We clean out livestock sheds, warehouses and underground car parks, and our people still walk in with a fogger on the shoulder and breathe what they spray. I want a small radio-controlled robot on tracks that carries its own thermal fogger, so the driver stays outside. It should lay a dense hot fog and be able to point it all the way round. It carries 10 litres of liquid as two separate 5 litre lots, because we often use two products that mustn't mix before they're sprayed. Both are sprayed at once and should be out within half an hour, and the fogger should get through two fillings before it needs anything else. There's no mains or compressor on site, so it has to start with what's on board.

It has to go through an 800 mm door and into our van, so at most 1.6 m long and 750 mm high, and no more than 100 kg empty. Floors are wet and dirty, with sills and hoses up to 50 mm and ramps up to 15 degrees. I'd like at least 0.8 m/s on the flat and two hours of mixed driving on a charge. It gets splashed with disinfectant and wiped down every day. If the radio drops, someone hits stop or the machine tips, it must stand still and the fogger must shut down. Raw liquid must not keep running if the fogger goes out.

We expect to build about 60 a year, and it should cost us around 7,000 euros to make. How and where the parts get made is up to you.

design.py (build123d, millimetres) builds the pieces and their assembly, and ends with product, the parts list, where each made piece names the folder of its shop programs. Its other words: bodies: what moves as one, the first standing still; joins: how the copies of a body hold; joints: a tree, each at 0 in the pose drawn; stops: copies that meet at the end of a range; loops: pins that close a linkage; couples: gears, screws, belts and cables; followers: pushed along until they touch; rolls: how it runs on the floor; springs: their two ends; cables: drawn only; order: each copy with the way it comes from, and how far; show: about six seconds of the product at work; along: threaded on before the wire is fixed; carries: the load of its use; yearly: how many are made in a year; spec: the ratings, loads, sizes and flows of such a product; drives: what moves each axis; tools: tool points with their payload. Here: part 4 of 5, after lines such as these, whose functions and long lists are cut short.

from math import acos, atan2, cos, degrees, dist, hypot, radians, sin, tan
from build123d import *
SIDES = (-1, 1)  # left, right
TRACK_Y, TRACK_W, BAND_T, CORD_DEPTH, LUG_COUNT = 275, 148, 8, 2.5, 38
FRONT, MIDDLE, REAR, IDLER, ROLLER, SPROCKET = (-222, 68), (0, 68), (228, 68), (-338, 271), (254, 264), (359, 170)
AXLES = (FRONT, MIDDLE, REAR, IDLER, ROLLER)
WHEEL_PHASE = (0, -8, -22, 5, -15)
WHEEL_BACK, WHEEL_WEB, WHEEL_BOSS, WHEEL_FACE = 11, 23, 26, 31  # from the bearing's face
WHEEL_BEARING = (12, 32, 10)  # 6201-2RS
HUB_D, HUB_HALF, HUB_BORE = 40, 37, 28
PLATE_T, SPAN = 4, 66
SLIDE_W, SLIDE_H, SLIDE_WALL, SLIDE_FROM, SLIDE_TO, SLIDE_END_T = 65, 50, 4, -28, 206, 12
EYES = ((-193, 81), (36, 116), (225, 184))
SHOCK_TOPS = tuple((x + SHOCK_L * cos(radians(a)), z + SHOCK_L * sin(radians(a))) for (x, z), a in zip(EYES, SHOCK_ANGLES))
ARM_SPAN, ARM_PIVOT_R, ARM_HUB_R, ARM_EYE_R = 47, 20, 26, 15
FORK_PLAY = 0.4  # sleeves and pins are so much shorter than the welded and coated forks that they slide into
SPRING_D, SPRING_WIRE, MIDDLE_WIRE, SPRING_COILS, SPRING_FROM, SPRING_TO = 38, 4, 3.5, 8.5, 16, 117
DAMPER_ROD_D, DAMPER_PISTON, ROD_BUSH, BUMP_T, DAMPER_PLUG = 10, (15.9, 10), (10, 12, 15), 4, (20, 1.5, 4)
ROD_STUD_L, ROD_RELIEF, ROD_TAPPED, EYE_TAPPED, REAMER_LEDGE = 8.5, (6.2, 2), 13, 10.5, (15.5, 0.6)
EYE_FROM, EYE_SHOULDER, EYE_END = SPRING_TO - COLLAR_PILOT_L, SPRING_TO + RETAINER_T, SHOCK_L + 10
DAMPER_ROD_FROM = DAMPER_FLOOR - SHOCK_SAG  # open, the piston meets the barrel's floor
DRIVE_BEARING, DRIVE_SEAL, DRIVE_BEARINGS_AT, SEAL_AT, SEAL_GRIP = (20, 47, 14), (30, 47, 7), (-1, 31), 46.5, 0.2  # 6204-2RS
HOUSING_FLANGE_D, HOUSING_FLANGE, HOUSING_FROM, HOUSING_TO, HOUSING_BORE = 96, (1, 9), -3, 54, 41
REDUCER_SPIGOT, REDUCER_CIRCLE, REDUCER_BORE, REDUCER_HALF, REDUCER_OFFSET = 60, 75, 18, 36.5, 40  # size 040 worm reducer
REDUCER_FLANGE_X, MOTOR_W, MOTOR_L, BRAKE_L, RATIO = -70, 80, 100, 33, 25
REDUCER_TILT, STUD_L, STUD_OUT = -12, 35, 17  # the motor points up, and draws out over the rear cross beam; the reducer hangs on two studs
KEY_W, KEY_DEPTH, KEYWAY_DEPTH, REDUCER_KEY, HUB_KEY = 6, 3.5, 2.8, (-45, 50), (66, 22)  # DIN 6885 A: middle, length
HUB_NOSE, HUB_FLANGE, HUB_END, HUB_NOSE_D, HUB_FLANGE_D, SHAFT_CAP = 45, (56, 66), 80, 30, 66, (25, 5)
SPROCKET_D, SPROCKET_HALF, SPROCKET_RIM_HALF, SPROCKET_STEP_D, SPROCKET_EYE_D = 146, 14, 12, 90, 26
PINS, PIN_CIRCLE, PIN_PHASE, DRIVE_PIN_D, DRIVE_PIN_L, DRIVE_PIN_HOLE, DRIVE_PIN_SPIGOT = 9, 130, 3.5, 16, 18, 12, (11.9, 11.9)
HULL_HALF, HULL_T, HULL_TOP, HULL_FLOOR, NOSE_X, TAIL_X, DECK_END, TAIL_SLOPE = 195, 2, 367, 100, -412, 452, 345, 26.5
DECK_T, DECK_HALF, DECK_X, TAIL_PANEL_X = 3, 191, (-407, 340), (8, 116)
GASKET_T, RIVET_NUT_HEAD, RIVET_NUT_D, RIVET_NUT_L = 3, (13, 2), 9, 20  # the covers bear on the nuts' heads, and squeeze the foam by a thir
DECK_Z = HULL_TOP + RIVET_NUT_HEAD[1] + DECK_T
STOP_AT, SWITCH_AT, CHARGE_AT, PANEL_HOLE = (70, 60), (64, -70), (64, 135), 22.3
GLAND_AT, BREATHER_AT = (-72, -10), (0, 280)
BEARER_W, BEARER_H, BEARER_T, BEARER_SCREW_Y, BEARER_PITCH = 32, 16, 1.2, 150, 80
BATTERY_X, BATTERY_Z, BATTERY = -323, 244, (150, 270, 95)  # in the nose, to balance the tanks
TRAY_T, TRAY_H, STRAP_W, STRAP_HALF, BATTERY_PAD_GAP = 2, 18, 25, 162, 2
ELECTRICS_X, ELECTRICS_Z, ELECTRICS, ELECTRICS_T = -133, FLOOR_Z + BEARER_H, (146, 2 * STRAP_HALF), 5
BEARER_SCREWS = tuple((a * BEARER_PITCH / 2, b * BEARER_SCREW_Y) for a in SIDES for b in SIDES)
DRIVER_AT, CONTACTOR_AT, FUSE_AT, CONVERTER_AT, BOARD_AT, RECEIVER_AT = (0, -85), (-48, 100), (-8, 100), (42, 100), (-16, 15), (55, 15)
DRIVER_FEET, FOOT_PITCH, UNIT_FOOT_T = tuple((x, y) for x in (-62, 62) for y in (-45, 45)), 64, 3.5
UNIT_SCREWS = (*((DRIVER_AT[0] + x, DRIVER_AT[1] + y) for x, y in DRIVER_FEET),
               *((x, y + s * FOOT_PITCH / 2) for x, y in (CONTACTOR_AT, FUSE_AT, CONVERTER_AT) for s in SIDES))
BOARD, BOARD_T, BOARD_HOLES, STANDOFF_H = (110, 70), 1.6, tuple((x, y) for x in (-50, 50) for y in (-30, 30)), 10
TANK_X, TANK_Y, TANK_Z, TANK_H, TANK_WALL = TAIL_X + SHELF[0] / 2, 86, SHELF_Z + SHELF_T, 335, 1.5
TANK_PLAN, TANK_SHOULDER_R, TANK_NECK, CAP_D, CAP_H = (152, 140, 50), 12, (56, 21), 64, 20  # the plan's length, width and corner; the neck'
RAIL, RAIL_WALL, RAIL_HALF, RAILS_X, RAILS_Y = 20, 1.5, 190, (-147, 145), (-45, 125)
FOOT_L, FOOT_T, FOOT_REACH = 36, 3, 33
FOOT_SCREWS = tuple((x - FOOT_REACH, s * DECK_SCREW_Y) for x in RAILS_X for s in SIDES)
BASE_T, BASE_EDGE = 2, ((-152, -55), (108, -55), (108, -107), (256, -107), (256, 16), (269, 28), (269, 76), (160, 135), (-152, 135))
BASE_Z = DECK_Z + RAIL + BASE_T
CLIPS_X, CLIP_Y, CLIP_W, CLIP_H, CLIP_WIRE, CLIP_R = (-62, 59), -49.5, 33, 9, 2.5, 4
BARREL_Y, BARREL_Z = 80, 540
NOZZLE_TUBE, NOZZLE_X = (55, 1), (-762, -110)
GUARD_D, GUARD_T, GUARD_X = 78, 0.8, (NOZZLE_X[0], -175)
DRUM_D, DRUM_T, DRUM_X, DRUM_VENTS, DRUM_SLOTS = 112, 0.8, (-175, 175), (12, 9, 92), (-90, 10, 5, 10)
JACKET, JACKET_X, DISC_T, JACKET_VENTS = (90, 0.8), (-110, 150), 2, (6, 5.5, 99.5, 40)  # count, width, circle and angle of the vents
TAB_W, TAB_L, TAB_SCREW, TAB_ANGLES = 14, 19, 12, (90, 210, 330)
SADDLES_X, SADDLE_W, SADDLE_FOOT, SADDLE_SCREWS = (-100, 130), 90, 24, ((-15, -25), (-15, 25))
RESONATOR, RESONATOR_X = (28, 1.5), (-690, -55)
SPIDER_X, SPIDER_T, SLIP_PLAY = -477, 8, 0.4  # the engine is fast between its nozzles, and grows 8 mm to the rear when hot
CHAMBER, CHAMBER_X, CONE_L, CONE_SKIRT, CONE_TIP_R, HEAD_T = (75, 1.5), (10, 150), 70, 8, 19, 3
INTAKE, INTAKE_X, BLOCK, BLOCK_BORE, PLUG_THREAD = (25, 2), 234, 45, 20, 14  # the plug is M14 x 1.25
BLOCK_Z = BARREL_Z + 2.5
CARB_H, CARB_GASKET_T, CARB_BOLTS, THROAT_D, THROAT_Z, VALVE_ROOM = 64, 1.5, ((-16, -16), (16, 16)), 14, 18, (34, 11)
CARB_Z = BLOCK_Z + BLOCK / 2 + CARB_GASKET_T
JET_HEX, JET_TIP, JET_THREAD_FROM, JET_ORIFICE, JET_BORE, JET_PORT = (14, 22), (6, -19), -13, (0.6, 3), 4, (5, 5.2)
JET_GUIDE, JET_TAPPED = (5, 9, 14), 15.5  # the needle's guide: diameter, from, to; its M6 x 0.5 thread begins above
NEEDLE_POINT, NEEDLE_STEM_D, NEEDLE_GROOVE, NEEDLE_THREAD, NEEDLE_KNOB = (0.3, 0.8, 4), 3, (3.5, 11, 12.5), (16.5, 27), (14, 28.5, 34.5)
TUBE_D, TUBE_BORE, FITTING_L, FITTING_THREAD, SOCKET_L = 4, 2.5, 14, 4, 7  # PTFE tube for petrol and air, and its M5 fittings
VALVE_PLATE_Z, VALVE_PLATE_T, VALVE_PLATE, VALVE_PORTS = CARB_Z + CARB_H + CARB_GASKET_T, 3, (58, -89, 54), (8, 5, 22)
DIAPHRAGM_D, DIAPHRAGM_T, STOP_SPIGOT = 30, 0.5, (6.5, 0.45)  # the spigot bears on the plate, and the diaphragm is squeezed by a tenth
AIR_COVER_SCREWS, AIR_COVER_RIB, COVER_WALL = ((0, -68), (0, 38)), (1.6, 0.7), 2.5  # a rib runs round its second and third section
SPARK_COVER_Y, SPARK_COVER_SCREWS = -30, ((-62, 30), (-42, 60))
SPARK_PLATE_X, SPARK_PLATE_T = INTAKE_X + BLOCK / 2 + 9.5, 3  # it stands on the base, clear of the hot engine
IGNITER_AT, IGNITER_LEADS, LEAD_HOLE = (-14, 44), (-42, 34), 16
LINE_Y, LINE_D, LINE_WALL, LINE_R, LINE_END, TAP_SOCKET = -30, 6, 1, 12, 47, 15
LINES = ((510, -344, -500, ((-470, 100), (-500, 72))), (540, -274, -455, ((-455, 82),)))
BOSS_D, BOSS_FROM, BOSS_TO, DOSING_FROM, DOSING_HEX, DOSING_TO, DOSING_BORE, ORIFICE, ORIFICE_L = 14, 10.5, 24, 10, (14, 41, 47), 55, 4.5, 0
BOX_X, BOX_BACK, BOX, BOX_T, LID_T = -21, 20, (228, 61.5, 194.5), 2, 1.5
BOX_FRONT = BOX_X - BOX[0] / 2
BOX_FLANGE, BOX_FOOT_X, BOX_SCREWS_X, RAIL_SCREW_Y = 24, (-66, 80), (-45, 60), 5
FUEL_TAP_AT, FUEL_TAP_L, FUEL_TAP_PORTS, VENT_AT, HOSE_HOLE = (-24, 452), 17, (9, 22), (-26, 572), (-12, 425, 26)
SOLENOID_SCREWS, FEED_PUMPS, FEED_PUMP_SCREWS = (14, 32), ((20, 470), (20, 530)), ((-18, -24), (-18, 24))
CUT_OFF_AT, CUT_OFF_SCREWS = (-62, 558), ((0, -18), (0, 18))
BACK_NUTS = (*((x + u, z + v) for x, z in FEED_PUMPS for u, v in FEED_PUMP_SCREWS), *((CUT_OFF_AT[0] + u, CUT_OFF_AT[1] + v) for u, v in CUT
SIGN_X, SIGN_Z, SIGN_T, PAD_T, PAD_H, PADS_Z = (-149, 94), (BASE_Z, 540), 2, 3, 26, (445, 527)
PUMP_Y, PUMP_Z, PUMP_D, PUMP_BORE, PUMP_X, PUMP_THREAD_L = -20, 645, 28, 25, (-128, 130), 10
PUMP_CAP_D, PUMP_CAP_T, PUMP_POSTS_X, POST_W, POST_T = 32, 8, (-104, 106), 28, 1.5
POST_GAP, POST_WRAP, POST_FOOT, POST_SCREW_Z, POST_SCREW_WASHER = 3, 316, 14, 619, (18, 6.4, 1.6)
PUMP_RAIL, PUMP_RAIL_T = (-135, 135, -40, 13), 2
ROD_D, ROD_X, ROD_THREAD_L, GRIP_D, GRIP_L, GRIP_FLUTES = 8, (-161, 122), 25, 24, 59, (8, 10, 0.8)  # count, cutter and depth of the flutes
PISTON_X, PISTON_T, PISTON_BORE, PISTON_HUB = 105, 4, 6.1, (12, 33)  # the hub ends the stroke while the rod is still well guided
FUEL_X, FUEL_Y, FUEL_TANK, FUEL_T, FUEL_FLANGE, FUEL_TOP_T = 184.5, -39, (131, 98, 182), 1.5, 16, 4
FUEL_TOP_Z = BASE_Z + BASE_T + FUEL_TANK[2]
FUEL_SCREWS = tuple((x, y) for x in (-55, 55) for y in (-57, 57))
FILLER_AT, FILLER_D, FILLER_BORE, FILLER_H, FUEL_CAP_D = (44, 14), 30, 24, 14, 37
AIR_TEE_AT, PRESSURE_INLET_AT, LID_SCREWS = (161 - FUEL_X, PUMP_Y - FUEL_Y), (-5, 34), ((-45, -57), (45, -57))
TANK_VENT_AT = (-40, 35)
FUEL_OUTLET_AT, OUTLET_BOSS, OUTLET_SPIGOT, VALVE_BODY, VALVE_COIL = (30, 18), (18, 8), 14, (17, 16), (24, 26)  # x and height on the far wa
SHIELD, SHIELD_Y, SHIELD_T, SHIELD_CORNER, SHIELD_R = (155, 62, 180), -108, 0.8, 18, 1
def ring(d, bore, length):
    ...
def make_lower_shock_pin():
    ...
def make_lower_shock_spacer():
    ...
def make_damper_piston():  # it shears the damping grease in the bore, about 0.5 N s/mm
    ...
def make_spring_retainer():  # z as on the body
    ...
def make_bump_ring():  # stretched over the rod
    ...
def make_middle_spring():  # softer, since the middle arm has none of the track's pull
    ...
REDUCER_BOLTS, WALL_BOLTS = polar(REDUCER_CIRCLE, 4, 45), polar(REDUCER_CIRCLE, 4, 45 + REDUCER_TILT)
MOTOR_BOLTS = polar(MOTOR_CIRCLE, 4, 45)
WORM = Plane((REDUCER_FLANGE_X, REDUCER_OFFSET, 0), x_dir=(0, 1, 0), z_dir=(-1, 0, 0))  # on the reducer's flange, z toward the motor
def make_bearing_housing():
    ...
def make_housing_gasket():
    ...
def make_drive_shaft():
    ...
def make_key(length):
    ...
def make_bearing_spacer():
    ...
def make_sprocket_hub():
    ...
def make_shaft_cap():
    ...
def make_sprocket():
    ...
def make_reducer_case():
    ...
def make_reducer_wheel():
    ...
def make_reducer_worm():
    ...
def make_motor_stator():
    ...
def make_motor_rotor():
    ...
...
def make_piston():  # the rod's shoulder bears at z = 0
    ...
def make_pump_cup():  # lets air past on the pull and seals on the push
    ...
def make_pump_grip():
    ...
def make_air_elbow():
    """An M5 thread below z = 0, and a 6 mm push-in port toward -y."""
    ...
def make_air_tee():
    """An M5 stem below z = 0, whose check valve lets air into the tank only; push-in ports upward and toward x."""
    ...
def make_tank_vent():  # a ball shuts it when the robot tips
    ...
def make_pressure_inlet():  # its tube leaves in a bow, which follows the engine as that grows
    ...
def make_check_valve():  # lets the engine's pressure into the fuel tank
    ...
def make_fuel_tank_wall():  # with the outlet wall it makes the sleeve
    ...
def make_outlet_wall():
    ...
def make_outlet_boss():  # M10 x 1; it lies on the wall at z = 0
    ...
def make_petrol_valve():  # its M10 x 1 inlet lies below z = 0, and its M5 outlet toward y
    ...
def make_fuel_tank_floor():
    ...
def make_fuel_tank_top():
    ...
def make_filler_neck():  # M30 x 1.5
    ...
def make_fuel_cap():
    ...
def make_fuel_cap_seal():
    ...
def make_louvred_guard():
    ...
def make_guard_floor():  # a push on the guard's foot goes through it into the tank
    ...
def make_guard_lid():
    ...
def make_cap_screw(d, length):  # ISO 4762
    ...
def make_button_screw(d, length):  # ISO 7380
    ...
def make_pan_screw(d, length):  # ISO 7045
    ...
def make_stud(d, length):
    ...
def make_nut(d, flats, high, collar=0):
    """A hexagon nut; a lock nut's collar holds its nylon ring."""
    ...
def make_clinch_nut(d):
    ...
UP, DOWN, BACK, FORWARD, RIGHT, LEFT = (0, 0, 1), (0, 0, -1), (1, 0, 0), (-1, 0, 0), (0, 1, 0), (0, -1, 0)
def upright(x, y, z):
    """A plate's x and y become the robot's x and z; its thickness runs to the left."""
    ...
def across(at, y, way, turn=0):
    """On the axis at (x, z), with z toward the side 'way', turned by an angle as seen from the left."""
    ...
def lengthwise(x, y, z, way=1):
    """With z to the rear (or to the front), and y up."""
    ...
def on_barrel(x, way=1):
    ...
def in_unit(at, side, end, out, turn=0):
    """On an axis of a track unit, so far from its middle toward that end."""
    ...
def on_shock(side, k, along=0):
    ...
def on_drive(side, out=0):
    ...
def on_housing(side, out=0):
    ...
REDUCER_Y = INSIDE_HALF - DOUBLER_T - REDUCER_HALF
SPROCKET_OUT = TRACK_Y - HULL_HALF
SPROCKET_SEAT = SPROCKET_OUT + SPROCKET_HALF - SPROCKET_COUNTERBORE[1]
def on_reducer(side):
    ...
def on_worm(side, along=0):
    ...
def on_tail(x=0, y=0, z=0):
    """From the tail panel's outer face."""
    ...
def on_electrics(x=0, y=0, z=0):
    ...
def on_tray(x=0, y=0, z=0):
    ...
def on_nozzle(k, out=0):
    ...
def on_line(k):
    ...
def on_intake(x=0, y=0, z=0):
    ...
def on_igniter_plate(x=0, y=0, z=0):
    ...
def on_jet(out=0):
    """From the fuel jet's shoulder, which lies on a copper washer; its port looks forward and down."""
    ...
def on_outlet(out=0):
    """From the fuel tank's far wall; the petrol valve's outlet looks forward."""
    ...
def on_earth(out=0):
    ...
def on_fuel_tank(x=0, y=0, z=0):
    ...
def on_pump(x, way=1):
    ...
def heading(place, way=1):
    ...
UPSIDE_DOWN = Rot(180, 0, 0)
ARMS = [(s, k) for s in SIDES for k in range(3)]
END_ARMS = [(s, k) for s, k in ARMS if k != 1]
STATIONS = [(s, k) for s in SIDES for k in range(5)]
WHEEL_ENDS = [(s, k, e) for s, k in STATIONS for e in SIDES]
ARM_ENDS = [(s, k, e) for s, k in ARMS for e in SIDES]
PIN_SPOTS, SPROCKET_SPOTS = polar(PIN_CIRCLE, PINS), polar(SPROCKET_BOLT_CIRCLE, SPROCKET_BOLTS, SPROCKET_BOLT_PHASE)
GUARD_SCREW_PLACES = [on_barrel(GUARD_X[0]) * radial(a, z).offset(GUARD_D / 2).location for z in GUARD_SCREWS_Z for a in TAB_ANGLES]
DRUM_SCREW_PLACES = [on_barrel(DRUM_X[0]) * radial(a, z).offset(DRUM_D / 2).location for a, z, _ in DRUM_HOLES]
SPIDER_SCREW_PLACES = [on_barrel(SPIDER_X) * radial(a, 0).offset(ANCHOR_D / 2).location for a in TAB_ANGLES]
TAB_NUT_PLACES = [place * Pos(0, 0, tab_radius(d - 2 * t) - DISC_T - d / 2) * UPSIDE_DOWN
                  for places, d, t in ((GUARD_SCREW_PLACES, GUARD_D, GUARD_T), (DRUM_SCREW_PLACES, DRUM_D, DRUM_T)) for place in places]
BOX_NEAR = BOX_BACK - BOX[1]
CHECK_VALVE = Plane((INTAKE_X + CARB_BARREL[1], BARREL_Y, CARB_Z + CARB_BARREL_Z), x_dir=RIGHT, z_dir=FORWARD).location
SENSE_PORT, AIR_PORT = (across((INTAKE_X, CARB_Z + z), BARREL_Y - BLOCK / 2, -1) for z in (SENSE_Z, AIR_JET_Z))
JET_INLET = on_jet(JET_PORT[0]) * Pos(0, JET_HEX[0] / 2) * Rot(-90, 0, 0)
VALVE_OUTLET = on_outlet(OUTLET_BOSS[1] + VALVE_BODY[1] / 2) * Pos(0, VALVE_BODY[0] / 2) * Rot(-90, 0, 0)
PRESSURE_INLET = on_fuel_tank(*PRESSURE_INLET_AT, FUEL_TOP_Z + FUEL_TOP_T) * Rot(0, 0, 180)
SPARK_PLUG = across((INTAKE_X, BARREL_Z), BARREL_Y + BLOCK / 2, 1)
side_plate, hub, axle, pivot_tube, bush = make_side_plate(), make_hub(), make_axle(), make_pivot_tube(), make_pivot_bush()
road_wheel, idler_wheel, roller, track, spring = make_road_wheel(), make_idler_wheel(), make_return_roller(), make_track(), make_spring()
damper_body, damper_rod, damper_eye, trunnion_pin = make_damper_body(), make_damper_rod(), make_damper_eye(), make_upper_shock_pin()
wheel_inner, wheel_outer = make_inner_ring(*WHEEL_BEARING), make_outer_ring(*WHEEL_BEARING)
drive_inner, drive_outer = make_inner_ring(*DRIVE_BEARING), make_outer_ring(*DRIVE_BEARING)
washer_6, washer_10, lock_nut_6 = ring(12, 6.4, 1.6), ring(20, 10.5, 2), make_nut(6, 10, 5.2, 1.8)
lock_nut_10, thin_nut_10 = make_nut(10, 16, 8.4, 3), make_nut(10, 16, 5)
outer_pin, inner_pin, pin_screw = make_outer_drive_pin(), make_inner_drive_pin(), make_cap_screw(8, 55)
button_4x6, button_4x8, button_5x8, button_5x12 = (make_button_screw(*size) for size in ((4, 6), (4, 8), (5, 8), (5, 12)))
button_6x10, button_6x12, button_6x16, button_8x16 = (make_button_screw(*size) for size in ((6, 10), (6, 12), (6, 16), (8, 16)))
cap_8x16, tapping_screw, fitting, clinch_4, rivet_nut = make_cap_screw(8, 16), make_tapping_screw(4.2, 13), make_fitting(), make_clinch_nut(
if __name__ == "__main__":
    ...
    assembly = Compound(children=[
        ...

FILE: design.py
        *[on_shock(s, k, DAMPER_ROD_FROM - DAMPER_PISTON[1]) * make_damper_piston() for s, k in ARMS],  # Damper piston
        *[on_shock(s, k, DAMPER_ROD_FROM - DAMPER_PISTON[1]) * UPSIDE_DOWN * make_button_screw(6, 20) for s, k in ARMS],  # Damper screw
        *[on_shock(s, k, EYE_FROM - BUMP_T) * make_bump_ring() for s, k in ARMS],  # Bump ring
        *[on_shock(s, k) * damper_eye for s, k in ARMS],  # Damper eye
        *[on_shock(s, k, SPRING_FROM) * spring for s, k in END_ARMS],  # Spring
        *[on_shock(s, 1, SPRING_FROM) * make_middle_spring() for s in SIDES],  # Middle spring
        *[on_shock(s, k) * make_spring_retainer() for s, k in END_ARMS],  # Spring retainer
        *[on_shock(s, 1) * make_spring_retainer() for s in SIDES],  # Middle spring retainer
        *[in_unit(EYES[k], s, 1, (FORK_PLAY - ARM_SPAN) / 2) * make_lower_shock_pin() for s, k in ARMS],  # Lower shock pin
        *[in_unit(EYES[k], s, -1, (FORK_PLAY - ARM_SPAN) / 2) * make_lower_shock_spacer() for s, k in ARMS],  # Lower shock spacer
        *[in_unit(EYES[k], s, e, ARM_SPAN / 2 + PLATE_T) * button_8x16 for s, k, e in ARM_ENDS],  # Lower shock screw
        *[in_unit(SHOCK_TOPS[k], s, -e, -SPAN / 2) * trunnion_pin for s, k, e in ARM_ENDS],  # Upper shock pin
        *[in_unit(SHOCK_TOPS[k], s, e, HUB_HALF) * cap_8x16 for s, k, e in ARM_ENDS],  # Upper shock screw
        # wheels and tracks
        *[in_unit(AXLES[k], s, 1, 0) * hub for s, k in STATIONS],  # Hub
        *[in_unit(AXLES[k], s, 1, 0) * axle for s, k in STATIONS],  # Axle
        *[in_unit(AXLES[k], s, e, HUB_HALF - WHEEL_BEARING[2]) * wheel_inner for s, k, e in WHEEL_ENDS],  # Wheel bearing inner
        *[in_unit(AXLES[k], s, e, HUB_HALF - WHEEL_BEARING[2]) * wheel_outer for s, k, e in WHEEL_ENDS],  # Wheel bearing outer
        *[in_unit(AXLES[k], s, e, HUB_HALF, WHEEL_PHASE[k]) * road_wheel for s, k, e in ARM_ENDS],  # Road wheel
        *[in_unit(IDLER, s, e, HUB_HALF, WHEEL_PHASE[3]) * idler_wheel for s in SIDES for e in SIDES],  # Idler wheel
        *[in_unit(ROLLER, s, e, HUB_HALF, WHEEL_PHASE[4]) * roller for s in SIDES for e in SIDES],  # Return roller
        *[in_unit(AXLES[k], s, e, HUB_HALF + WHEEL_BOSS) * washer_10 for s, k, e in WHEEL_ENDS],  # Wheel washer
        *[in_unit(AXLES[k], s, e, HUB_HALF + WHEEL_BOSS + 2) * lock_nut_10 for s, k, e in WHEEL_ENDS],  # Wheel nut
        *[upright(0, s * TRACK_Y, 0) * track for s in SIDES],  # Track
        # track drives
        *[on_reducer(s) * make_reducer_case() for s in SIDES],  # Reducer case
        *[on_drive(s, REDUCER_Y - HULL_HALF) * make_reducer_wheel() for s in SIDES],  # Reducer wheel
        *[on_worm(s) * make_reducer_worm() for s in SIDES],  # Reducer worm
        *[on_worm(s) * make_motor_stator() for s in SIDES],  # Motor stator
        *[on_worm(s) * make_motor_rotor() for s in SIDES],  # Motor rotor
        *[on_worm(s, MOTOR_L) * make_motor_brake() for s in SIDES],  # Motor brake
        *[on_worm(s, 8) * Pos(x, y) * make_cap_screw(5, 16) for s in SIDES for x, y in MOTOR_BOLTS],  # Motor screw
        *[on_housing(s) * make_housing_gasket() for s in SIDES],  # Housing gasket
        *[on_housing(s) * make_bearing_housing() for s in SIDES],  # Bearing housing
        *[on_housing(s, HOUSING_FLANGE[1]) * Pos(x, y) * make_cap_screw(6, 25) for s in SIDES for x, y in REDUCER_BOLTS[1::2]],  # Housing screw
        *[on_housing(s, STUD_OUT) * Pos(x, y) * make_stud(6, STUD_L) for s in SIDES for x, y in REDUCER_BOLTS[::2]],  # Housing stud
        *[on_housing(s, HOUSING_FLANGE[1]) * Pos(x, y) * lock_nut_6 for s in SIDES for x, y in REDUCER_BOLTS[::2]],  # Housing nut
        *[on_drive(s) * make_drive_shaft() for s in SIDES],  # Drive shaft
        *[on_drive(s, z) * drive_inner for s in SIDES for z in DRIVE_BEARINGS_AT],  # Drive bearing inner
        *[on_drive(s, z) * drive_outer for s in SIDES for z in DRIVE_BEARINGS_AT],  # Drive bearing outer
        *[on_drive(s, DRIVE_BEARINGS_AT[0] + DRIVE_BEARING[2]) * make_bearing_spacer() for s in SIDES],  # Bearing spacer
        *[on_drive(s, SEAL_AT) * ring(DRIVE_SEAL[1] + SEAL_GRIP, DRIVE_SEAL[0], DRIVE_SEAL[2]) for s in SIDES],  # Shaft seal
        *[on_drive(s, REDUCER_KEY[0]) * Pos(REDUCER_BORE / 2 - KEY_DEPTH, 0) * make_key(REDUCER_KEY[1]) for s in SIDES],  # Reducer key
        *[on_drive(s, HUB_KEY[0]) * Pos(DRIVE_BEARING[0] / 2 - KEY_DEPTH, 0) * make_key(HUB_KEY[1]) for s in SIDES],  # Hub key
        *[on_drive(s) * make_sprocket_hub() for s in SIDES],  # Sprocket hub
        *[on_drive(s, HUB_END) * make_shaft_cap() for s in SIDES],  # Shaft cap
        *[on_drive(s, HUB_END + SHAFT_CAP[1]) * ring(13.5, 8.7, 2.5) for s in SIDES],  # Shaft washer
        *[on_drive(s, HUB_END + SHAFT_CAP[1] + 2.5) * make_cap_screw(8, 20) for s in SIDES],  # Shaft screw
        *[on_drive(s, SPROCKET_OUT) * make_sprocket() for s in SIDES],  # Sprocket
        *[on_drive(s, SPROCKET_SEAT) * Pos(x, y) * washer_6 for s in SIDES for x, y in SPROCKET_SPOTS],  # Sprocket washer
        *[on_drive(s, SPROCKET_SEAT + 1.6) * Pos(x, y) * make_cap_screw(6, 30) for s in SIDES for x, y in SPROCKET_SPOTS],  # Sprocket screw
        *[on_drive(s, SPROCKET_OUT + SPROCKET_RIM_HALF) * Pos(x, y) * outer_pin for s in SIDES for x, y in PIN_SPOTS],  # Outer drive pin
        *[on_drive(s, SPROCKET_OUT - SPROCKET_RIM_HALF) * Pos(x, y) * UPSIDE_DOWN * inner_pin for s in SIDES for x, y in PIN_SPOTS],  # Inner drive pin
        *[on_drive(s, SPROCKET_OUT + SPROCKET_RIM_HALF + DRIVE_PIN_L) * Pos(x, y) * pin_screw for s in SIDES for x, y in PIN_SPOTS],  # Drive pin screw
        # electrics
        on_tray(z=-TRAY_T) * make_battery_tray(),  # Battery tray-1
        on_tray() * make_battery(),  # Battery-1
        *[on_tray(s * BEARER_PITCH / 2) * make_battery_strap() for s in SIDES],  # Battery strap
        *[on_tray(s * BEARER_PITCH / 2, z=BATTERY[2] + BATTERY_PAD_GAP) * make_battery_pad() for s in SIDES],  # Battery pad
        *[on_tray(x, y, TRAY_T) * button_6x10 for x, y in BEARER_SCREWS],  # Strap screw
        on_electrics(z=-ELECTRICS_T) * make_electrics_plate(),  # Electrics plate-1
        *[on_electrics(x, y) * button_6x12 for x, y in BEARER_SCREWS],  # Electrics screw
        on_electrics(*DRIVER_AT) * make_motor_driver(),  # Motor driver-1
        on_electrics(*CONTACTOR_AT) * make_contactor(),  # Contactor-1
        on_electrics(*FUSE_AT) * make_fuse_holder(),  # Fuse holder-1
        on_electrics(*CONVERTER_AT) * make_converter(),  # Converter-1
        *[on_electrics(x, y, UNIT_FOOT_T) * button_4x8 for x, y in UNIT_SCREWS],  # Unit screw
        on_electrics(*RECEIVER_AT) * make_receiver(),  # Receiver-1
        *[on_electrics(*BOARD_AT) * Pos(x, y) * make_standoff() for x, y in BOARD_HOLES],  # Standoff
        on_electrics(*BOARD_AT, STANDOFF_H) * make_control_board(),  # Control board-1
        *[on_electrics(*BOARD_AT, STANDOFF_H + BOARD_T) * Pos(x, y) * make_button_screw(3, 6) for x, y in BOARD_HOLES],  # Board screw
        on_tail(*STOP_AT) * make_stop_button(),  # Stop button-1
        on_tail(*SWITCH_AT) * make_main_switch(),  # Main switch-1
        on_tail(*CHARGE_AT) * make_charge_socket(),  # Charge socket-1
        *[on_tail(*at, -DECK_T) * UPSIDE_DOWN * make_nut(22, 27, 5) for at in (STOP_AT, SWITCH_AT, CHARGE_AT)],  # Panel nut
        Pos(*GLAND_AT, DECK_Z) * make_gland(),  # Gland-1
        Pos(*GLAND_AT, DECK_Z - DECK_T) * UPSIDE_DOWN * make_nut(16, 20, 4),  # Gland nut-1
        # fogger frame
        *[across((x, DECK_Z + RAIL / 2), -RAIL_HALF, 1) * make_cross_rail() for x in RAILS_X],  # Cross rail
        *[lengthwise(RAILS_X[0] + RAIL / 2, y, DECK_Z + RAIL / 2) * make_long_rail() for y in RAILS_Y],  # Long rail
        *[Pos(x, y, DECK_Z) * make_rail_foot() for x, y in FOOT_SCREWS],  # Rail foot
        *[Pos(x, y, DECK_Z + FOOT_T) * make_button_screw(6, 20) for x, y in FOOT_SCREWS],  # Foot screw
        Pos(0, 0, BASE_Z - BASE_T) * make_fogger_base(),  # Fogger base-1
        *[Pos(x, y, BASE_Z - BASE_T) * UPSIDE_DOWN * make_clinch_nut(5) for x, y in BASE_NUTS],  # Base nut
        *[Pos(x, CLIP_Y, BASE_Z) * make_sign_clip() for x in CLIPS_X],  # Sign clip
        # jackets
        on_barrel(NOZZLE_X[0]) * make_nozzle_tube(),  # Nozzle tube-1
        *[on_barrel(GUARD_X[0] + z - TAB_SCREW) * make_guard_ring() for z in GUARD_SCREWS_Z],  # Guard ring
        on_barrel(GUARD_X[0]) * make_barrel_guard(),  # Barrel guard-1
        *[place * button_4x6 for place in GUARD_SCREW_PLACES],  # Guard screw
        *[place * clinch_4 for place in TAB_NUT_PLACES],  # Tab nut
        on_barrel(DRUM_X[0]) * make_drum_front(),  # Drum front-1
        on_barrel(DRUM_X[0]) * make_drum(),  # Drum-1
        on_barrel(JACKET_X[0] - DISC_T) * make_jacket_ring(),  # Jacket ring-1
        on_barrel(JACKET_X[0]) * make_inner_jacket(),  # Inner jacket-1
        *[Pos(x, BARREL_Y, BASE_Z) * make_saddle() for x in SADDLES_X],  # Saddle
        *[Pos(x, y, BASE_Z - BASE_T) * UPSIDE_DOWN * button_5x12 for x, y in SADDLE_BOLTS],  # Saddle screw
        *[Pos(x, y, BASE_Z + DISC_T) * make_nut(5, 8, 4.7, 1.5) for x, y in SADDLE_BOLTS],  # Saddle nut
        # pulse jet
        on_barrel(RESONATOR_X[0]) * make_resonator(),  # Resonator-1
        *[on_nozzle(k) * make_injection_boss() for k in range(2)],  # Injection boss
        on_barrel(SPIDER_X - SPIDER_T / 2) * make_spider(),  # Spider-1
        on_barrel(SPIDER_X - SPIDER_T / 2) * make_anchor_ring(),  # Anchor ring-1
        *[place * make_button_screw(4, 12) for place in SPIDER_SCREW_PLACES],  # Spider screw
        on_barrel(CHAMBER_X[0] - CONE_L) * make_chamber_cone(),  # Chamber cone-1
        on_barrel(CHAMBER_X[0]) * make_chamber(),  # Chamber-1
        on_barrel(CHAMBER_X[1] - HEAD_T) * make_chamber_head(),  # Chamber head-1
        on_barrel(INTAKE_FROM) * make_intake_pipe(),  # Intake pipe-1
        on_barrel(DRUM_X[1], -1) * make_drum_cap(),  # Drum cap-1
        *[place * button_4x6 for place in DRUM_SCREW_PLACES],  # Drum screw
        on_intake(z=BLOCK_Z) * make_intake_block(),  # Intake block-1
        SPARK_PLUG * make_spark_plug(),  # Spark plug-1
        SPARK_PLUG * make_plug_cap(),  # Plug cap-1
        on_earth() * make_earth_tag(),  # Earth tag-1
        on_earth(0.8) * button_4x8,  # Earth screw-1
        *[on_intake(z=z) * make_carburettor_gasket() for z in (CARB_Z - CARB_GASKET_T, CARB_Z + CARB_H)],  # Carburettor gasket
        on_intake(z=CARB_Z) * make_carburettor(),  # Carburettor-1
        on_jet(-1) * ring(12, 8.1, 1),  # Jet washer-1
        on_jet() * make_fuel_jet(),  # Fuel jet-1
        on_jet() * make_fuel_needle(),  # Fuel needle-1
        on_jet(sum(NEEDLE_GROOVE[1:]) / 2) * make_o_ring(NEEDLE_GROOVE[0], 1),  # Needle seal-1
        on_jet(JET_HEX[1]) * make_nut(6, 10, 3),  # Needle nut-1
        JET_INLET * fitting,  # Jet inlet-1
        CHECK_VALVE * make_check_valve(),  # Check valve-1
        AIR_PORT * make_fitting(2.2),  # Air jet-1
        SENSE_PORT * fitting,  # Sense valve-1
        on_intake(z=VALVE_PLATE_Z) * make_valve_plate(),  # Valve plate-1
        on_intake(z=VALVE_PLATE_Z - DIAPHRAGM_T) * make_diaphragm(),  # Diaphragm-1
        on_intake(z=VALVE_PLATE_Z - STOP_SPIGOT[1]) * make_diaphragm_stop(),  # Diaphragm stop-1
        on_intake(z=VALVE_PLATE_Z + VALVE_PLATE_T) * make_button_screw(4, 10),  # Diaphragm screw-1
        *[on_intake(x, y, VALVE_PLATE_Z + VALVE_PLATE_T) * make_cap_screw(5, 80) for x, y in CARB_BOLTS],  # Carburettor screw
        on_intake(z=VALVE_PLATE_Z + VALVE_PLATE_T) * make_air_cover(),  # Air cover-1
        *[on_intake(x, y, VALVE_PLATE_Z) * UPSIDE_DOWN * tapping_screw for x, y in AIR_COVER_SCREWS],  # Cover screw
        on_igniter_plate() * make_igniter_plate(),  # Igniter plate-1
        *[Pos(x, y, BASE_Z + SPARK_PLATE_T) * button_5x8 for x, y in BASE_NUTS[-2:]],  # Igniter plate screw
        on_igniter_plate(*IGNITER_LEADS) * make_grommet(LEAD_HOLE, SPARK_PLATE_T),  # Lead grommet-1
        on_igniter_plate(*IGNITER_AT, SPARK_PLATE_T) * make_igniter(),  # Igniter-1
        on_igniter_plate(z=SPARK_PLATE_T) * make_igniter_cover(),  # Igniter cover-1
        *[on_igniter_plate(x, y) * UPSIDE_DOWN * tapping_screw for x, y in SPARK_COVER_SCREWS],  # Cover screw
        # liquid lines
        *[on_nozzle(k, BOSS_TO) * ring(12, 8.1, 1) for k in range(2)],  # Nozzle washer
        *[on_nozzle(k) * make_dosing_nozzle() for k in range(2)],  # Dosing nozzle
        *[on_nozzle(k, DOSING_TO - 5.5) * make_union_nut() for k in range(2)],  # Union nut
        on_line(0) * make_lower_nozzle_line(),  # Lower nozzle line-1
        on_line(1) * make_upper_nozzle_line(),  # Upper nozzle line-1
        *[Pos(tap, LINE_Y, z) * make_tap_body() for z, tap, *_ in LINES],  # Tap body
        *[Pos(tap, LINE_Y, z) * make_tap_lever(54) for z, tap, *_ in LINES],  # Tap lever
        lengthwise(LINES[0][1] + TAP_SOCKET, LINE_Y, LINES[0][0]) * make_lower_feed_line(),  # Lower feed line-1
        lengthwise(LINES[1][1] + TAP_SOCKET, LINE_Y, LINES[1][0]) * make_upper_feed_line(),  # Upper feed line-1
        # equipment box
        Pos(BOX_X, BOX_BACK, BASE_Z) * make_box_chassis(),  # Box chassis-1
        *[Pos(x, y, BASE_Z + BOX_T) * button_5x8 for x, y in BASE_NUTS[:2]],  # Box screw
        *[across(at, BOX_BACK, 1) * clinch_4 for at in BACK_NUTS],  # Box nut
        *[Pos(BOX_X + x, RAIL_SCREW_Y, BASE_Z + BOX[2] - BOX_T) * UPSIDE_DOWN * clinch_4 for x in BOX_SCREWS_X],  # Box nut
        *[Pos(BOX_FRONT + BOX_T, LINE_Y, z) * make_solenoid_valve() for z, *_ in LINES],  # Solenoid valve
        *[lengthwise(BOX_FRONT, LINE_Y + y, z, -1) * button_4x6 for z, *_ in LINES for y in SOLENOID_SCREWS],  # Solenoid screw
        *[upright(x, BOX_BACK - BOX_T, z) * make_feed_pump() for x, z in FEED_PUMPS],  # Feed pump
        *[across(at, BOX_BACK - BOX_T - 6, -1) * make_button_screw(4, 10) for at in BACK_NUTS[:4]],  # Feed pump screw
        across(CUT_OFF_AT, BOX_BACK - BOX_T, -1) * make_pressure_switch(),  # Pressure switch-1
        *[across(at, BOX_BACK - BOX_T - 4, -1) * button_4x8 for at in BACK_NUTS[4:]],  # Pressure switch screw
        lengthwise(BOX_FRONT, *FUEL_TAP_AT, -1) * make_fuel_tap(),  # Fuel tap-1
        lengthwise(BOX_FRONT - FUEL_TAP_L, *FUEL_TAP_AT, -1) * make_fuel_tap_wing(),  # Fuel tap wing-1
        lengthwise(BOX_FRONT, *VENT_AT, -1) * make_bulkhead_valve(),  # Stop valve-1
        lengthwise(BOX_FRONT, *VENT_AT, -1) * make_stop_knob(),  # Stop knob-1
        *[lengthwise(BOX_FRONT + BOX_T, *at) * thin_nut_10 for at in (FUEL_TAP_AT, VENT_AT)],  # Valve nut
        lengthwise(BOX_X + BOX[0] / 2 - BOX_T, *HOSE_HOLE[:2]) * make_grommet(HOSE_HOLE[2], BOX_T),  # Grommet-1
        Pos(BOX_X, BOX_BACK, BASE_Z) * make_box_cover(),  # Box cover-1
        *[upright(BOX_X, BOX_NEAR - LID_T, z) * make_sign_pad() for z in PADS_Z],  # Sign pad
        upright(0, BOX_NEAR - LID_T - PAD_T, SIGN_Z[0]) * make_sign(),  # Sign-1

        # hand pump
        Pos(0, 0, PUMP_RAIL_Z) * make_pump_rail(),  # Pump rail-1
        *[Pos(BOX_X + x, RAIL_SCREW_Y, PUMP_RAIL_Z + PUMP_RAIL_T) * button_4x8 for x in BOX_SCREWS_X],  # Pump rail screw
        *[Pos(x, PUMP_Y, PUMP_RAIL_Z + PUMP_RAIL_T) * make_pump_post() for x in PUMP_POSTS_X],  # Pump post
        *[across((x, POST_SCREW_Z), PUMP_Y - POST_GAP / 2 - POST_T, -1) * ring(*POST_SCREW_WASHER) for x in PUMP_POSTS_X],  # Clamp washer
        *[across((x, POST_SCREW_Z), PUMP_Y - POST_GAP / 2 - POST_T - POST_SCREW_WASHER[2], -1) * make_pan_screw(6, 20) for x in PUMP_POSTS_X],  # Clamp screw
        *[across((x, POST_SCREW_Z), PUMP_Y + POST_GAP / 2 + POST_T, 1) * lock_nut_6 for x in PUMP_POSTS_X],  # Clamp nut
        on_pump(PUMP_X[0]) * make_pump_barrel(),  # Pump barrel-1
        on_pump(PUMP_X[0]) * make_pump_guide_cap(),  # Pump guide cap-1
        on_pump(PUMP_X[1], -1) * make_pump_outlet_cap(),  # Pump outlet cap-1
        on_pump(PUMP_X[1] + PUMP_CAP_T) * make_air_elbow(),  # Air elbow-1
        on_pump(ROD_X[0]) * make_pump_rod(),  # Pump rod-1
        on_pump(PUMP_X[0] - PUMP_CAP_T) * make_pump_grip(),  # Pump grip-1
        on_pump(PISTON_X) * make_piston(),  # Piston-1
        on_pump(PISTON_X + PISTON_T) * make_pump_cup(),  # Pump cup-1
        on_pump(PISTON_X + PISTON_T + 2) * washer_6,  # Piston washer-1
        on_pump(PISTON_X + PISTON_T + 3.6) * lock_nut_6,  # Piston nut-1
        # fuel tank
        on_fuel_tank(z=BASE_Z) * make_fuel_tank_floor(),  # Fuel tank floor-1
        on_fuel_tank(z=BASE_Z + BASE_T) * make_fuel_tank_wall(),  # Fuel tank wall-1
        on_fuel_tank(z=BASE_Z + BASE_T) * Rot(0, 0, 180) * make_outlet_wall(),  # Outlet wall-1
        on_outlet() * make_outlet_boss(),  # Outlet boss-1
        on_outlet(OUTLET_BOSS[1]) * make_petrol_valve(),  # Petrol valve-1
        VALVE_OUTLET * fitting,  # Fuel outlet-1
        on_fuel_tank(z=FUEL_TOP_Z) * make_fuel_tank_top(),  # Fuel tank top-1
        *[on_fuel_tank(x, y, BASE_Z + BASE_T) * button_5x8 for x, y in FUEL_SCREWS],  # Fuel tank screw
        on_fuel_tank(*FILLER_AT, FUEL_TOP_Z + FUEL_TOP_T) * make_filler_neck(),  # Filler neck-1
        on_fuel_tank(*FILLER_AT, FUEL_TOP_Z + FUEL_TOP_T + FILLER_H) * make_fuel_cap_seal(),  # Fuel cap seal-1
        on_fuel_tank(*FILLER_AT, FUEL_TOP_Z + FUEL_TOP_T + FILLER_H + CARB_GASKET_T - 0.2) * make_fuel_cap(),  # Fuel cap-1
        on_fuel_tank(*AIR_TEE_AT, FUEL_TOP_Z + FUEL_TOP_T) * make_air_tee(),  # Air tee-1
        PRESSURE_INLET * make_pressure_inlet(),  # Pressure inlet-1
        on_fuel_tank(*TANK_VENT_AT, FUEL_TOP_Z + FUEL_TOP_T) * make_tank_vent(),  # Tank vent-1
        Pos(FUEL_X, SHIELD_Y, FUEL_TOP_Z + FUEL_TOP_T - SHIELD[2]) * make_louvred_guard(),  # Louvred guard-1
        Pos(FUEL_X, SHIELD_Y, FUEL_TOP_Z + FUEL_TOP_T - SHIELD[2] - SHIELD_T) * make_guard_floor(),  # Guard floor-1
        Pos(FUEL_X, SHIELD_Y, FUEL_TOP_Z + FUEL_TOP_T) * make_guard_lid(),  # Guard lid-1
        *[on_fuel_tank(x, y, FUEL_TOP_Z + FUEL_TOP_T + SHIELD_T) * button_4x6 for x, y in LID_SCREWS],  # Lid screw
    ])


# ---------------------------------------------------------------- the product

def made(names, material, finish, **more):
    return {name: {"folder": name.lower().replace(" ", "_"), "material": material, "finish": finish, **more} for name in names}


def standard(finish, uses):
    return {name: {"bought": size, "finish": finish} for size, names in uses.items() for name in names}


def thread(male, d, pitch, start, end):
    """A thread along z between two heights, or between two points."""
    return {"male": male, "d": d, "pitch": pitch, "from": list(start) if isinstance(start, tuple) else [0, 0, start],
            "to": list(end) if isinstance(end, tuple) else [0, 0, end]}


def copies(name, count, group=0):
    """The names of so many copies of a piece: the first such group, or a later one."""
    return [f"{name}-{group * count + k + 1}" for k in range(count)]


def one(name, k=0):
    return f"{name}-{k + 1}"


def put(names, way=None, travel=30, **more):
    return {"put": [names] if isinstance(names, str) else names, **({"from": list(way), "travel": travel} if way else {}), **more}


def group(name, *steps):
    return {"group": name, "steps": list(steps)}


def screwed(name, places):
    return [put(one(name, k), heading(place), 10) for k, place in enumerate(places)]


def joined(names, other, how):
    return [[name, other, how] for name in names]


def cable(d, colour, *points):
    """A cable or hose on the hull through these points."""
    spots = [Vector(p) for p in points]
    ways = [(spots[min(k + 1, len(spots) - 1)] - spots[max(k - 1, 0)]).normalized() for k in range(len(spots))]
    return {"d": d, "finish": colour, "through": [["hull", [round(v, 2) for v in p], [round(v, 3) for v in w]] for p, w in zip(spots, ways)]}


BLACK, WHITE, GOLD, ORANGE, DARK, HARD_ANODISED = "#202124 paint", "#f2f2ee paint", "brass", "#ff6a24 plastic", "blackened steel", "dark grey anodised"
STEEL, FREE_CUTTING, STAINLESS, SHEET_ALU, BAR_ALU = "mild steel S235", "free-cutting steel 11SMnPb30", "stainless steel 304", "aluminium 5052-H32", "aluminium 6061-T6"
HEAT_RESISTING = "stainless steel 310"  # for the engine's walls, which run red hot
MOTOR = "brushless DC motor 48 V 400 W 3000 rpm, 80 frame, with Hall sensors and 12 V spring-applied brake"
REDUCER = "worm reducer size 040, 25:1"
SHOCK_SPRING = "coil-over spring 38 x {}, ground ends, {} N/mm, free length 118 mm, fitted 101 mm, with retainer"
END_SPRING, MIDDLE_SPRING = SHOCK_SPRING.format(SPRING_WIRE, 9.3), SHOCK_SPRING.format(MIDDLE_WIRE, 5.2)
LASHING = "lashing strap 25 mm, polyester webbing, with buckle"
STOP_VALVE = "bulkhead push valve, M10 x 1, relieving at 40 kPa, 4 mm push-in port"
FUEL_TAP = "panel fuel tap, stud M10 x 1, with two 4 mm compression ports"
M5_STEM = [thread(True, 5, 0.8, 0, -FITTING_THREAD)]

pieces = {
    **made(("Belly", "Hull side", "Doubler", "Rim", "Cross beam", "Stub", "Bearer", "Cross rail", "Long rail", "Rail foot", "Fogger base", "Sign clip",
            "Bumper", "Bumper foot"), STEEL, BLACK),
    **made(("Deck", "Tail panel", "Shelf", "Shelf end"), SHEET_ALU, BLACK),
    **made(("Tank post",), BAR_ALU, BLACK),
    **made(("Deck gasket", "Tail gasket", "Battery pad", "Sign pad"), "foam", "black rubber"),  # soft closed-cell EPDM
    **made(("Fuel cap seal", "Bump ring"), "rubber NBR", "black rubber"),
    **made(("Housing gasket", "Carburettor gasket"), "card", "grey plastic"),
    **made(("Side plate", "Carrier top", "Thrust wall", "Front arm", "Middle arm", "Rear arm", "Box chassis", "Box cover"), SHEET_ALU, WHITE),
    **made(("Slide end",), SHEET_ALU, "aluminium", threads=[thread(False, 10, 1.5, 0, SLIDE_END_T)]),
    **made(("Slide pad",), "acetal (POM)", "white plastic"),
    **made(("Post spacer", "Idler slide", "Hub", "Pivot tube"), BAR_ALU, WHITE),
    **made(("Road wheel", "Idler wheel", "Return roller", "Bearing housing", "Lower shock spacer", "Stop tube"), BAR_ALU, "aluminium"),
    **made(("Damper body",), BAR_ALU, HARD_ANODISED),
    **made(("Damper eye",), BAR_ALU, HARD_ANODISED, threads=[thread(False, 8, 1.25, EYE_FROM, EYE_FROM + EYE_TAPPED)]),
    **made(("Damper rod",), "stainless steel 303", "stainless steel", threads=[thread(True, 8, 1.25, EYE_FROM + ROD_STUD_L, EYE_FROM + ROD_RELIEF[1])]),
    **made(("Carburettor",), "aluminium A356", "aluminium", threads=[thread(False, 8, 1.25, (0, BLOCK / 2, THROAT_Z), (0, THROAT_D / 2, THROAT_Z))]),
    **made(("Battery tray", "Battery strap", "Electrics plate", "Valve plate", "Igniter plate", "Spring seat"), SHEET_ALU, "aluminium"),
    **made(("Shaft cap",), STEEL, "zinc steel"),
    **made(("Post washer",), STEEL, WHITE),
    **made(("Axle", "Drive shaft", "Sprocket hub"), "steel C45", "zinc steel"),
    **made(("Pivot sleeve", "Lower shock pin", "Upper shock pin", "Bearing spacer", "Slide spacer"), FREE_CUTTING, "zinc steel"),
    **made(("Outer drive pin", "Inner drive pin"), FREE_CUTTING, DARK),
    **made(("Sprocket",), "PA6", "#e6d7a3 plastic"),
    **made(("Tank collar",), "foam", "white plastic"),
    **made(("Sign",), "acrylic", "white plastic"),
    **made(("Control board",), "FR4", "green plastic"),
    **made(("Nozzle tube", "Guard ring", "Drum front", "Drum", "Jacket ring", "Inner jacket", "Saddle", "Spider",
            "Intake pipe", "Drum cap", "Intake block", "Lower nozzle line", "Upper nozzle line", "Lower feed line", "Upper feed line", "Fuel tank floor", "Fuel tank wall",
            "Outlet wall", "Fuel tank top", "Guard lid", "Anchor ring"), STAINLESS, "stainless steel"),
    **made(("Resonator", "Chamber cone", "Chamber", "Chamber head"), HEAT_RESISTING, "stainless steel"),
    **made(("Barrel guard",), STAINLESS, GOLD),
    **made(("Louvred guard", "Guard floor"), STAINLESS, "#80693c paint"),
    **made(("Injection boss",), STAINLESS, "stainless steel", threads=[thread(False, 8, 1.25, BOSS_TO, BOSS_FROM)]),
    **made(("Outlet boss",), STAINLESS, "stainless steel", threads=[thread(False, 10, 1, OUTLET_BOSS[1], -FUEL_T)]),
    **made(("Dosing nozzle",), "stainless steel 303", "stainless steel",
           threads=[thread(True, 8, 1.25, DOSING_FROM, BOSS_TO - 1.5), thread(True, 10, 1, DOSING_TO, DOSING_HEX[2] + 2)]),
    **made(("Filler neck",), STAINLESS, "stainless steel", threads=[thread(True, FILLER_D, 1.5, FILLER_H, 0)]),
    **made(("Fuel cap",), "acetal (POM)", "black plastic", threads=[thread(False, FILLER_D, 1.5, -12, -3.15)]),
    **made(("Diaphragm",), "PTFE", "white plastic"),
    **made(("Diaphragm stop", "Piston", "Damper piston"), "brass C360", GOLD),
    **made(("Fuel jet",), "brass C360", GOLD, threads=[thread(True, 8, 1.25, JET_THREAD_FROM, -2), thread(False, 6, 0.5, JET_HEX[1], JET_TAPPED)]),
    **made(("Fuel needle",), "brass C360", GOLD, threads=[thread(True, 6, 0.5, *NEEDLE_THREAD)]),
    **made(("Air cover", "Igniter cover"), "PA12", ORANGE),
    **made(("Pump rail", "Pump post"), "brass C260", GOLD),
    **made(("Pump barrel",), "brass C360", GOLD, threads=[thread(True, PUMP_D, 1, 0, PUMP_THREAD_L),
                                                          thread(True, PUMP_D, 1, PUMP_X[1] - PUMP_X[0], PUMP_X[1] - PUMP_X[0] - PUMP_THREAD_L)]),
    **made(("Pump guide cap", "Pump outlet cap"), "brass C360", GOLD, threads=[thread(False, PUMP_D, 1, PUMP_THREAD_L - 1, 2)]),
    **made(("Pump rod",), "stainless steel 303", "stainless steel", threads=[thread(True, ROD_D, 1.25, 0, ROD_THREAD_L)]),
    **made(("Pump grip",), "acetal (POM)", "black plastic", threads=[thread(False, ROD_D, 1.25, 0, -ROD_THREAD_L - 1)]),
    # screws, nuts, washers and bearings; each screw without a lock nut goes in with thread locker, which also seals those that pass the hull's wall
    **standard("zinc steel", {
        "ISO7380 M3x6": ("Board screw",), "ISO7380 M6x10": ("Shelf screw", "Strap screw"), "ISO7380 M6x12": ("Electrics screw", "Bumper screw"), "ISO7380 M6x16": ("Deck screw", "Tail screw"),
        "ISO7380 M6x20": ("Foot screw", "Slide bolt", "Damper screw"), "ISO7380 M6x25": ("Stop bolt",), "ISO4762 M5x16": ("Motor screw",), "ISO4762 M6x25": ("Housing screw",),
        "ISO4762 M6x30": ("Sprocket screw",), "ISO4762 M8x20": ("Shaft screw",), "ISO4762 M10x20": ("Post screw",), "ISO4017 M10x150": ("Tension screw",),
        "ISO7089 M6": ("Piston washer", "Sprocket washer"), "ROD M6x35": ("Housing stud",), "ISO7089 M10": ("Wheel washer",), "ISO4035 M10": ("Thrust nut",),
        "ISO7040 M6": ("Piston nut", "Housing nut", "Clamp nut"), "ISO7045 M6x20": ("Clamp screw",),
        "ISO7040 M10": ("Wheel nut",), "ISO7040 M12": ("Pivot nut",),
        "CLINCH M4": ("Box nut", "Camera nut"), "CLINCH M5": ("Base nut",), "CLINCH M6": ("Shelf nut", "Bearer nut", "Slide nut", "Bumper nut")}),
    **standard("white plastic", {"NYLON M10": ("Slide washer",)}),
    **standard("stainless steel", {
        "ISO7380 M4x6": ("Guard screw", "Drum screw", "Solenoid screw", "Lid screw"), "ISO7380 M4x10": ("Diaphragm screw", "Feed pump screw"), "ISO7380 M4x12": ("Spider screw",),
        "ISO7380 M4x8": ("Unit screw", "Earth screw", "Pressure switch screw", "Pump rail screw", "Camera screw"), "ISO7380 M5x8": ("Box screw", "Fuel tank screw", "Igniter plate screw"),
        "ISO7380 M5x12": ("Saddle screw",), "ISO7040 M5": ("Saddle nut",), "ISO4035 M6x0.5": ("Needle nut",), "ISO4035 M10x1": ("Valve nut",),
        "ISO4762 M5x80": ("Carburettor screw",), "TAPPING 4.2x13": ("Cover screw",),
        "CLINCH M4": ("Tab nut",)}),  # the hardened kind, which sets in stainless sheet
    **standard(DARK, {"ISO4762 M12x90": ("Pivot bolt",), "ISO4762 M8x16": ("Upper shock screw",), "ISO7380 M8x16": ("Lower shock screw",),
                      "ISO4762 M8x55": ("Drive pin screw",)}),
    **standard("steel", {"BEARING 6201": ("Wheel bearing inner", "Wheel bearing outer"), "BEARING 6204": ("Drive bearing inner", "Drive bearing outer")}),
    "Gland": {"bought": "GLAND M16"},
    "Rivet nut": {"bought": "closed-end rivet nut M6, flat head with seal", "material": "steel", "finish": "zinc steel", "grams": 7, "set": True,
                  "threads": [thread(False, 6, 1, -4, 3 - RIVET_NUT_L)]},
    "Breather": {"bought": "membrane vent plug M12 x 1.5, IP67", "material": "PA6", "finish": "black plastic", "grams": 3, "threads": [thread(True, 12, 1.5, 0, -10)]},
    "Breather nut": {"bought": "lock nut M12 x 1.5", "material": "PA6", "finish": "black plastic", "grams": 1, "threads": [thread(False, 12, 1.5, 0, 5)]},
    **{name: {"bought": "copper sealing washer 8 x 12 x 1", "material": "copper", "finish": "copper", "grams": 0.5} for name in ("Nozzle washer", "Jet washer")},
    "Needle seal": {"bought": "ORING 3.5x1", "material": "rubber FKM", "finish": "black rubber"},
    "Clamp washer": {"bought": "large washer ISO 7093, 6.4 x 18 x 1.6", "material": "steel", "finish": "zinc steel", "grams": 2.8},
    "Shaft washer": {"bought": "wedge lock washer pair M8", "material": "steel", "finish": "zinc steel", "grams": 1.5},
    "Reducer key": {"bought": "parallel key DIN 6885 A 6x6x50", "material": "steel", "finish": "steel", "grams": 14},
    "Hub key": {"bought": "parallel key DIN 6885 A 6x6x22", "material": "steel", "finish": "steel", "grams": 6},
    "Pivot bush": {"bought": "flanged plain bush 16 x 18 x 12, bore E10 when pressed in", "material": "acetal (POM)", "finish": "dark grey plastic", "grams": 1.3},
    "Shaft seal": {"bought": "rotary shaft lip seal 30 x 47 x 7 NBR", "material": "rubber NBR", "finish": "black rubber", "grams": 13},
    "Grommet": {"bought": "rubber grommet for a 26 mm hole", "material": "rubber NBR", "finish": "black rubber", "grams": 2},
    "Lead grommet": {"bought": "rubber grommet for a 16 mm hole", "material": "rubber NBR", "finish": "black rubber", "grams": 1},
    "Standoff": {"bought": "hexagon standoff M3 x 10, male and female", "material": "brass", "finish": GOLD, "grams": 2,
                 "threads": [thread(True, 3, 0.5, 0, -4), thread(False, 3, 0.5, STANDOFF_H, STANDOFF_H - 7)]},
    "Panel nut": {"bought": "lock nut M22 x 1", "material": "PA6", "finish": "black plastic", "grams": 2, "threads": [thread(False, 22, 1, 0, 5)]},
    "Gland nut": {"bought": "gland lock nut M16 x 1.5", "material": "PA6", "finish": "black plastic", "grams": 1, "threads": [thread(False, 16, 1.5, 0, 4)]},
    # running gear and drives
    "Track": {"bought": "rubber track 148 x 52.7 x 38, corded, with two rows of drive lugs", "material": "rubber", "finish": "#3a3a38 rubber", "grams": 4800},
    "Spring": {"bought": END_SPRING, "material": "spring steel", "finish": "chrome", "grams": 88},
    "Middle spring": {"bought": MIDDLE_SPRING, "material": "spring steel", "finish": "chrome", "grams": 69},
    **{name: {"bought": spring_set, "material": "aluminium", "finish": "dark grey paint", "grams": 14}
       for name, spring_set in (("Spring retainer", END_SPRING), ("Middle spring retainer", MIDDLE_SPRING))},
    "Rod bush": {"bought": "plain bush 10 x 12 x 15, bore E10 when pressed in", "material": "acetal (POM)", "finish": "dark grey plastic", "grams": 0.8},
    "Damper plug": {"bought": "vented push-in plug for a 16 mm bore", "material": "LDPE", "finish": "black plastic", "grams": 0.7},
    "Idler spring": {"bought": "compression spring 32 x 3, ground ends, 3 N/mm, free length 179 mm, fitted 94 mm", "material": "spring steel", "finish": "zinc steel",
                     "grams": 66},
    "Reducer case": {"bought": REDUCER, "material": "aluminium", "finish": "aluminium", "grams": 1450,
                     "threads": [*(thread(False, 6, 1, (x, y, s * REDUCER_HALF), (x, y, s * (REDUCER_HALF - 12))) for x, y in REDUCER_BOLTS for s in SIDES),
                                 *(thread(False, 5, 0.8, tuple(WORM.from_local_coords((x, y, 0))), tuple(WORM.from_local_coords((x, y, -10)))) for x, y in MOTOR_BOLTS)]},
    "Reducer wheel": {"bought": REDUCER, "material": "bronze", "finish": "bronze", "grams": 620},
    "Reducer worm": {"bought": REDUCER, "material": "steel", "finish": "steel", "grams": 230},
    "Motor stator": {"bought": MOTOR, "material": "aluminium", "finish": "black paint", "grams": 1650},
    "Motor rotor": {"bought": MOTOR, "material": "steel", "finish": "steel", "grams": 650},
    "Motor brake": {"bought": MOTOR, "material": "steel", "finish": "zinc steel", "grams": 550},
    # electrics
    "Battery": {"bought": "lithium battery pack 48 V 20 Ah with protection board, thermistor and 10 A charge fuse", "finish": "blue plastic", "grams": 6500},
    "Motor driver": {"bought": "two-channel brushless motor driver 48 V, 2 x 30 A", "material": "aluminium", "finish": "black paint", "grams": 620},
    "Contactor": {"bought": "DC contactor 48 V 50 A, coil 12 V", "finish": "black plastic", "grams": 190},
    "Fuse holder": {"bought": "MIDI fuse holder with 40 A 58 V fuse", "finish": "black plastic", "grams": 45},
    "Converter": {"bought": "DC-DC converter 48 V to 12 V 10 A, with 5 A in-line input fuse", "material": "aluminium", "finish": "aluminium", "grams": 170},
    "Receiver": {"bought": "radio receiver 2.4 GHz 5 V with serial output and failsafe", "finish": "black plastic", "grams": 15},
    "Camera": {"bought": "wireless reversing camera 2.4 GHz, IP67, with own battery for 5 hours", "finish": "black plastic", "grams": 250},
    "Stop button": {"bought": "emergency stop button 22 mm, latching, 1 NC, IP65", "finish": "#c0281e plastic", "grams": 40, "threads": [thread(True, 22, 1, 0, -12)]},
    "Main switch": {"bought": "rotary main switch 48 V 50 A, 22 mm bush, IP65", "finish": "white plastic", "grams": 90, "threads": [thread(True, 22, 1, 0, -12)]},
    "Charge socket": {"bought": "charging socket 22 mm, 2 pole 10 A, with cap", "finish": "black plastic", "grams": 25, "threads": [thread(True, 22, 1, 0, -12)]},
    "Igniter": {"bought": "pulse igniter module 12 V 0.8 A, 15 kV, isolated output with high-tension and earth lead", "finish": "black plastic", "grams": 30},
    "Plug cap": {"bought": "elbow spark plug cap for a 5 mm lead", "material": "silicone", "finish": "black rubber", "grams": 12},
    "Earth tag": {"bought": "ring terminal M4 for 1.5 mm2, nickel plated", "material": "copper", "finish": "chrome", "grams": 1},
    "Spark plug": {"bought": "spark plug M14 x 1.25, reach 12.7", "material": "steel", "finish": "steel", "grams": 40, "threads": [thread(True, PLUG_THREAD, 1.25, 0, -12.7)]},
    # liquid, fuel and air
    "Tank": {"bought": "HDPE tank 5 L with 56 mm neck and hose port", "material": "HDPE", "finish": "#e4ecf4 plastic", "grams": 270,
             "threads": [thread(True, TANK_NECK[0], 4, TANK_H + TANK_NECK[1], TANK_H + 3)]},
    "Tank cap": {"bought": "vented screw cap 56 mm", "material": "PP", "finish": ORANGE, "grams": 25, "threads": [thread(False, TANK_NECK[0], 4, 3 - CAP_H, 0)]},
    "Tank strap": {"bought": LASHING, "material": "fabric", "finish": "#1c1c20 fabric", "grams": 25},
    "Strap buckle": {"bought": LASHING, "material": "steel", "finish": "zinc steel", "grams": 20},
    "Feed pump": {"bought": "brushless diaphragm pump 12 V 0.5 A, 0.5 L/min at 0.4 bar, with relief valve and 6 mm push-in ports", "finish": "black plastic", "grams": 110},
    "Pressure switch": {"bought": "sealed pressure switch, closes at 0.1 bar, 12 V 3 A, 4 mm push-in port", "finish": "black plastic", "grams": 25},
    "Solenoid valve": {"bought": "solenoid valve 12 V 0.3 A, normally closed, 6 mm push-in", "material": "brass", "finish": GOLD, "grams": 95,
                       "threads": [thread(False, 4, 0.7, (0, y, 0), (5, y, 0)) for y in SOLENOID_SCREWS]},
    "Tap body": {"bought": "plug tap for 6 mm tube, with compression ends", "material": "brass", "finish": GOLD, "grams": 45},
    "Tap lever": {"bought": "plug tap for 6 mm tube, with compression ends", "material": "brass", "finish": "#2f5fa8 paint", "grams": 12},
    "Union nut": {"bought": "compression nut M10 x 1 with 6 mm olive", "material": "brass", "finish": "copper", "grams": 6, "threads": [thread(False, 10, 1, 0, 5.5)]},
    "Fuel tap": {"bought": FUEL_TAP, "material": "brass", "finish": GOLD, "grams": 50, "threads": [thread(True, 10, 1, 0, -9)]},
    "Fuel tap wing": {"bought": FUEL_TAP, "finish": "#e0402c plastic", "grams": 3},
    "Stop valve": {"bought": STOP_VALVE, "material": "brass", "finish": "chrome", "grams": 15, "threads": [thread(True, 10, 1, 0, -9)]},
    "Stop knob": {"bought": STOP_VALVE, "finish": "#2f9a48 plastic", "grams": 3},
    "Petrol valve": {"bought": "petrol solenoid valve 12 V 0.3 A, normally closed, FKM seals, inlet M10 x 1 with strainer, outlet M5", "material": "brass", "finish": GOLD,
                     "grams": 95, "threads": [thread(True, 10, 1, 0, -OUTLET_BOSS[1]),
                                              thread(False, 5, 0.8, *((0, VALVE_BODY[0] / 2 - depth, VALVE_BODY[1] / 2) for depth in (0, FITTING_THREAD + 1.5)))]},
    **{name: {"bought": f"{kind}, M5 with seal, 4 mm compression", "material": "brass", "finish": "chrome", "grams": 5, "threads": M5_STEM} for name, kind in (
        ("Sense valve", "diaphragm check valve with 0.2 mm bleed"), ("Air jet", "check valve with 2.2 mm jet"),
        ("Fuel outlet", "straight fitting"), ("Jet inlet", "straight fitting"), ("Pressure inlet", "swivel elbow"))},
    "Check valve": {"bought": "swivel elbow with check valve, M5 with seal, for 4 mm tube", "material": "brass", "finish": "dark grey paint", "grams": 7, "threads": M5_STEM},
    "Tank vent": {"bought": "roll-over vent valve M5, 4 mm push-in", "material": "brass", "finish": "chrome", "grams": 7, "threads": M5_STEM},
    "Air elbow": {"bought": "push-in elbow M5 x 6 mm with check valve", "finish": "dark grey plastic", "grams": 9, "threads": M5_STEM},
    "Air tee": {"bought": "push-in tee M5, 6 and 4 mm, with FKM check valve in its stem", "finish": "#2f6fc0 plastic", "grams": 8, "threads": M5_STEM},
    "Pump cup": {"bought": "pump cup seal 25 mm", "material": "rubber NBR", "finish": "black rubber", "grams": 2},
}

bodies, joints, loops, couples, followers, stops, springs, drives, joins = {"hull": ["Belly-1"]}, [], [], [], [], [], [], [], []
hull_steps, drive_steps, gear_steps = [], [], []


def hinge(name, on, at, axis=LEFT, **more):
    joints.append({"name": name, "type": "hinge", "on": on, "moves": name, "at": list(at), "axis": list(axis), **more})
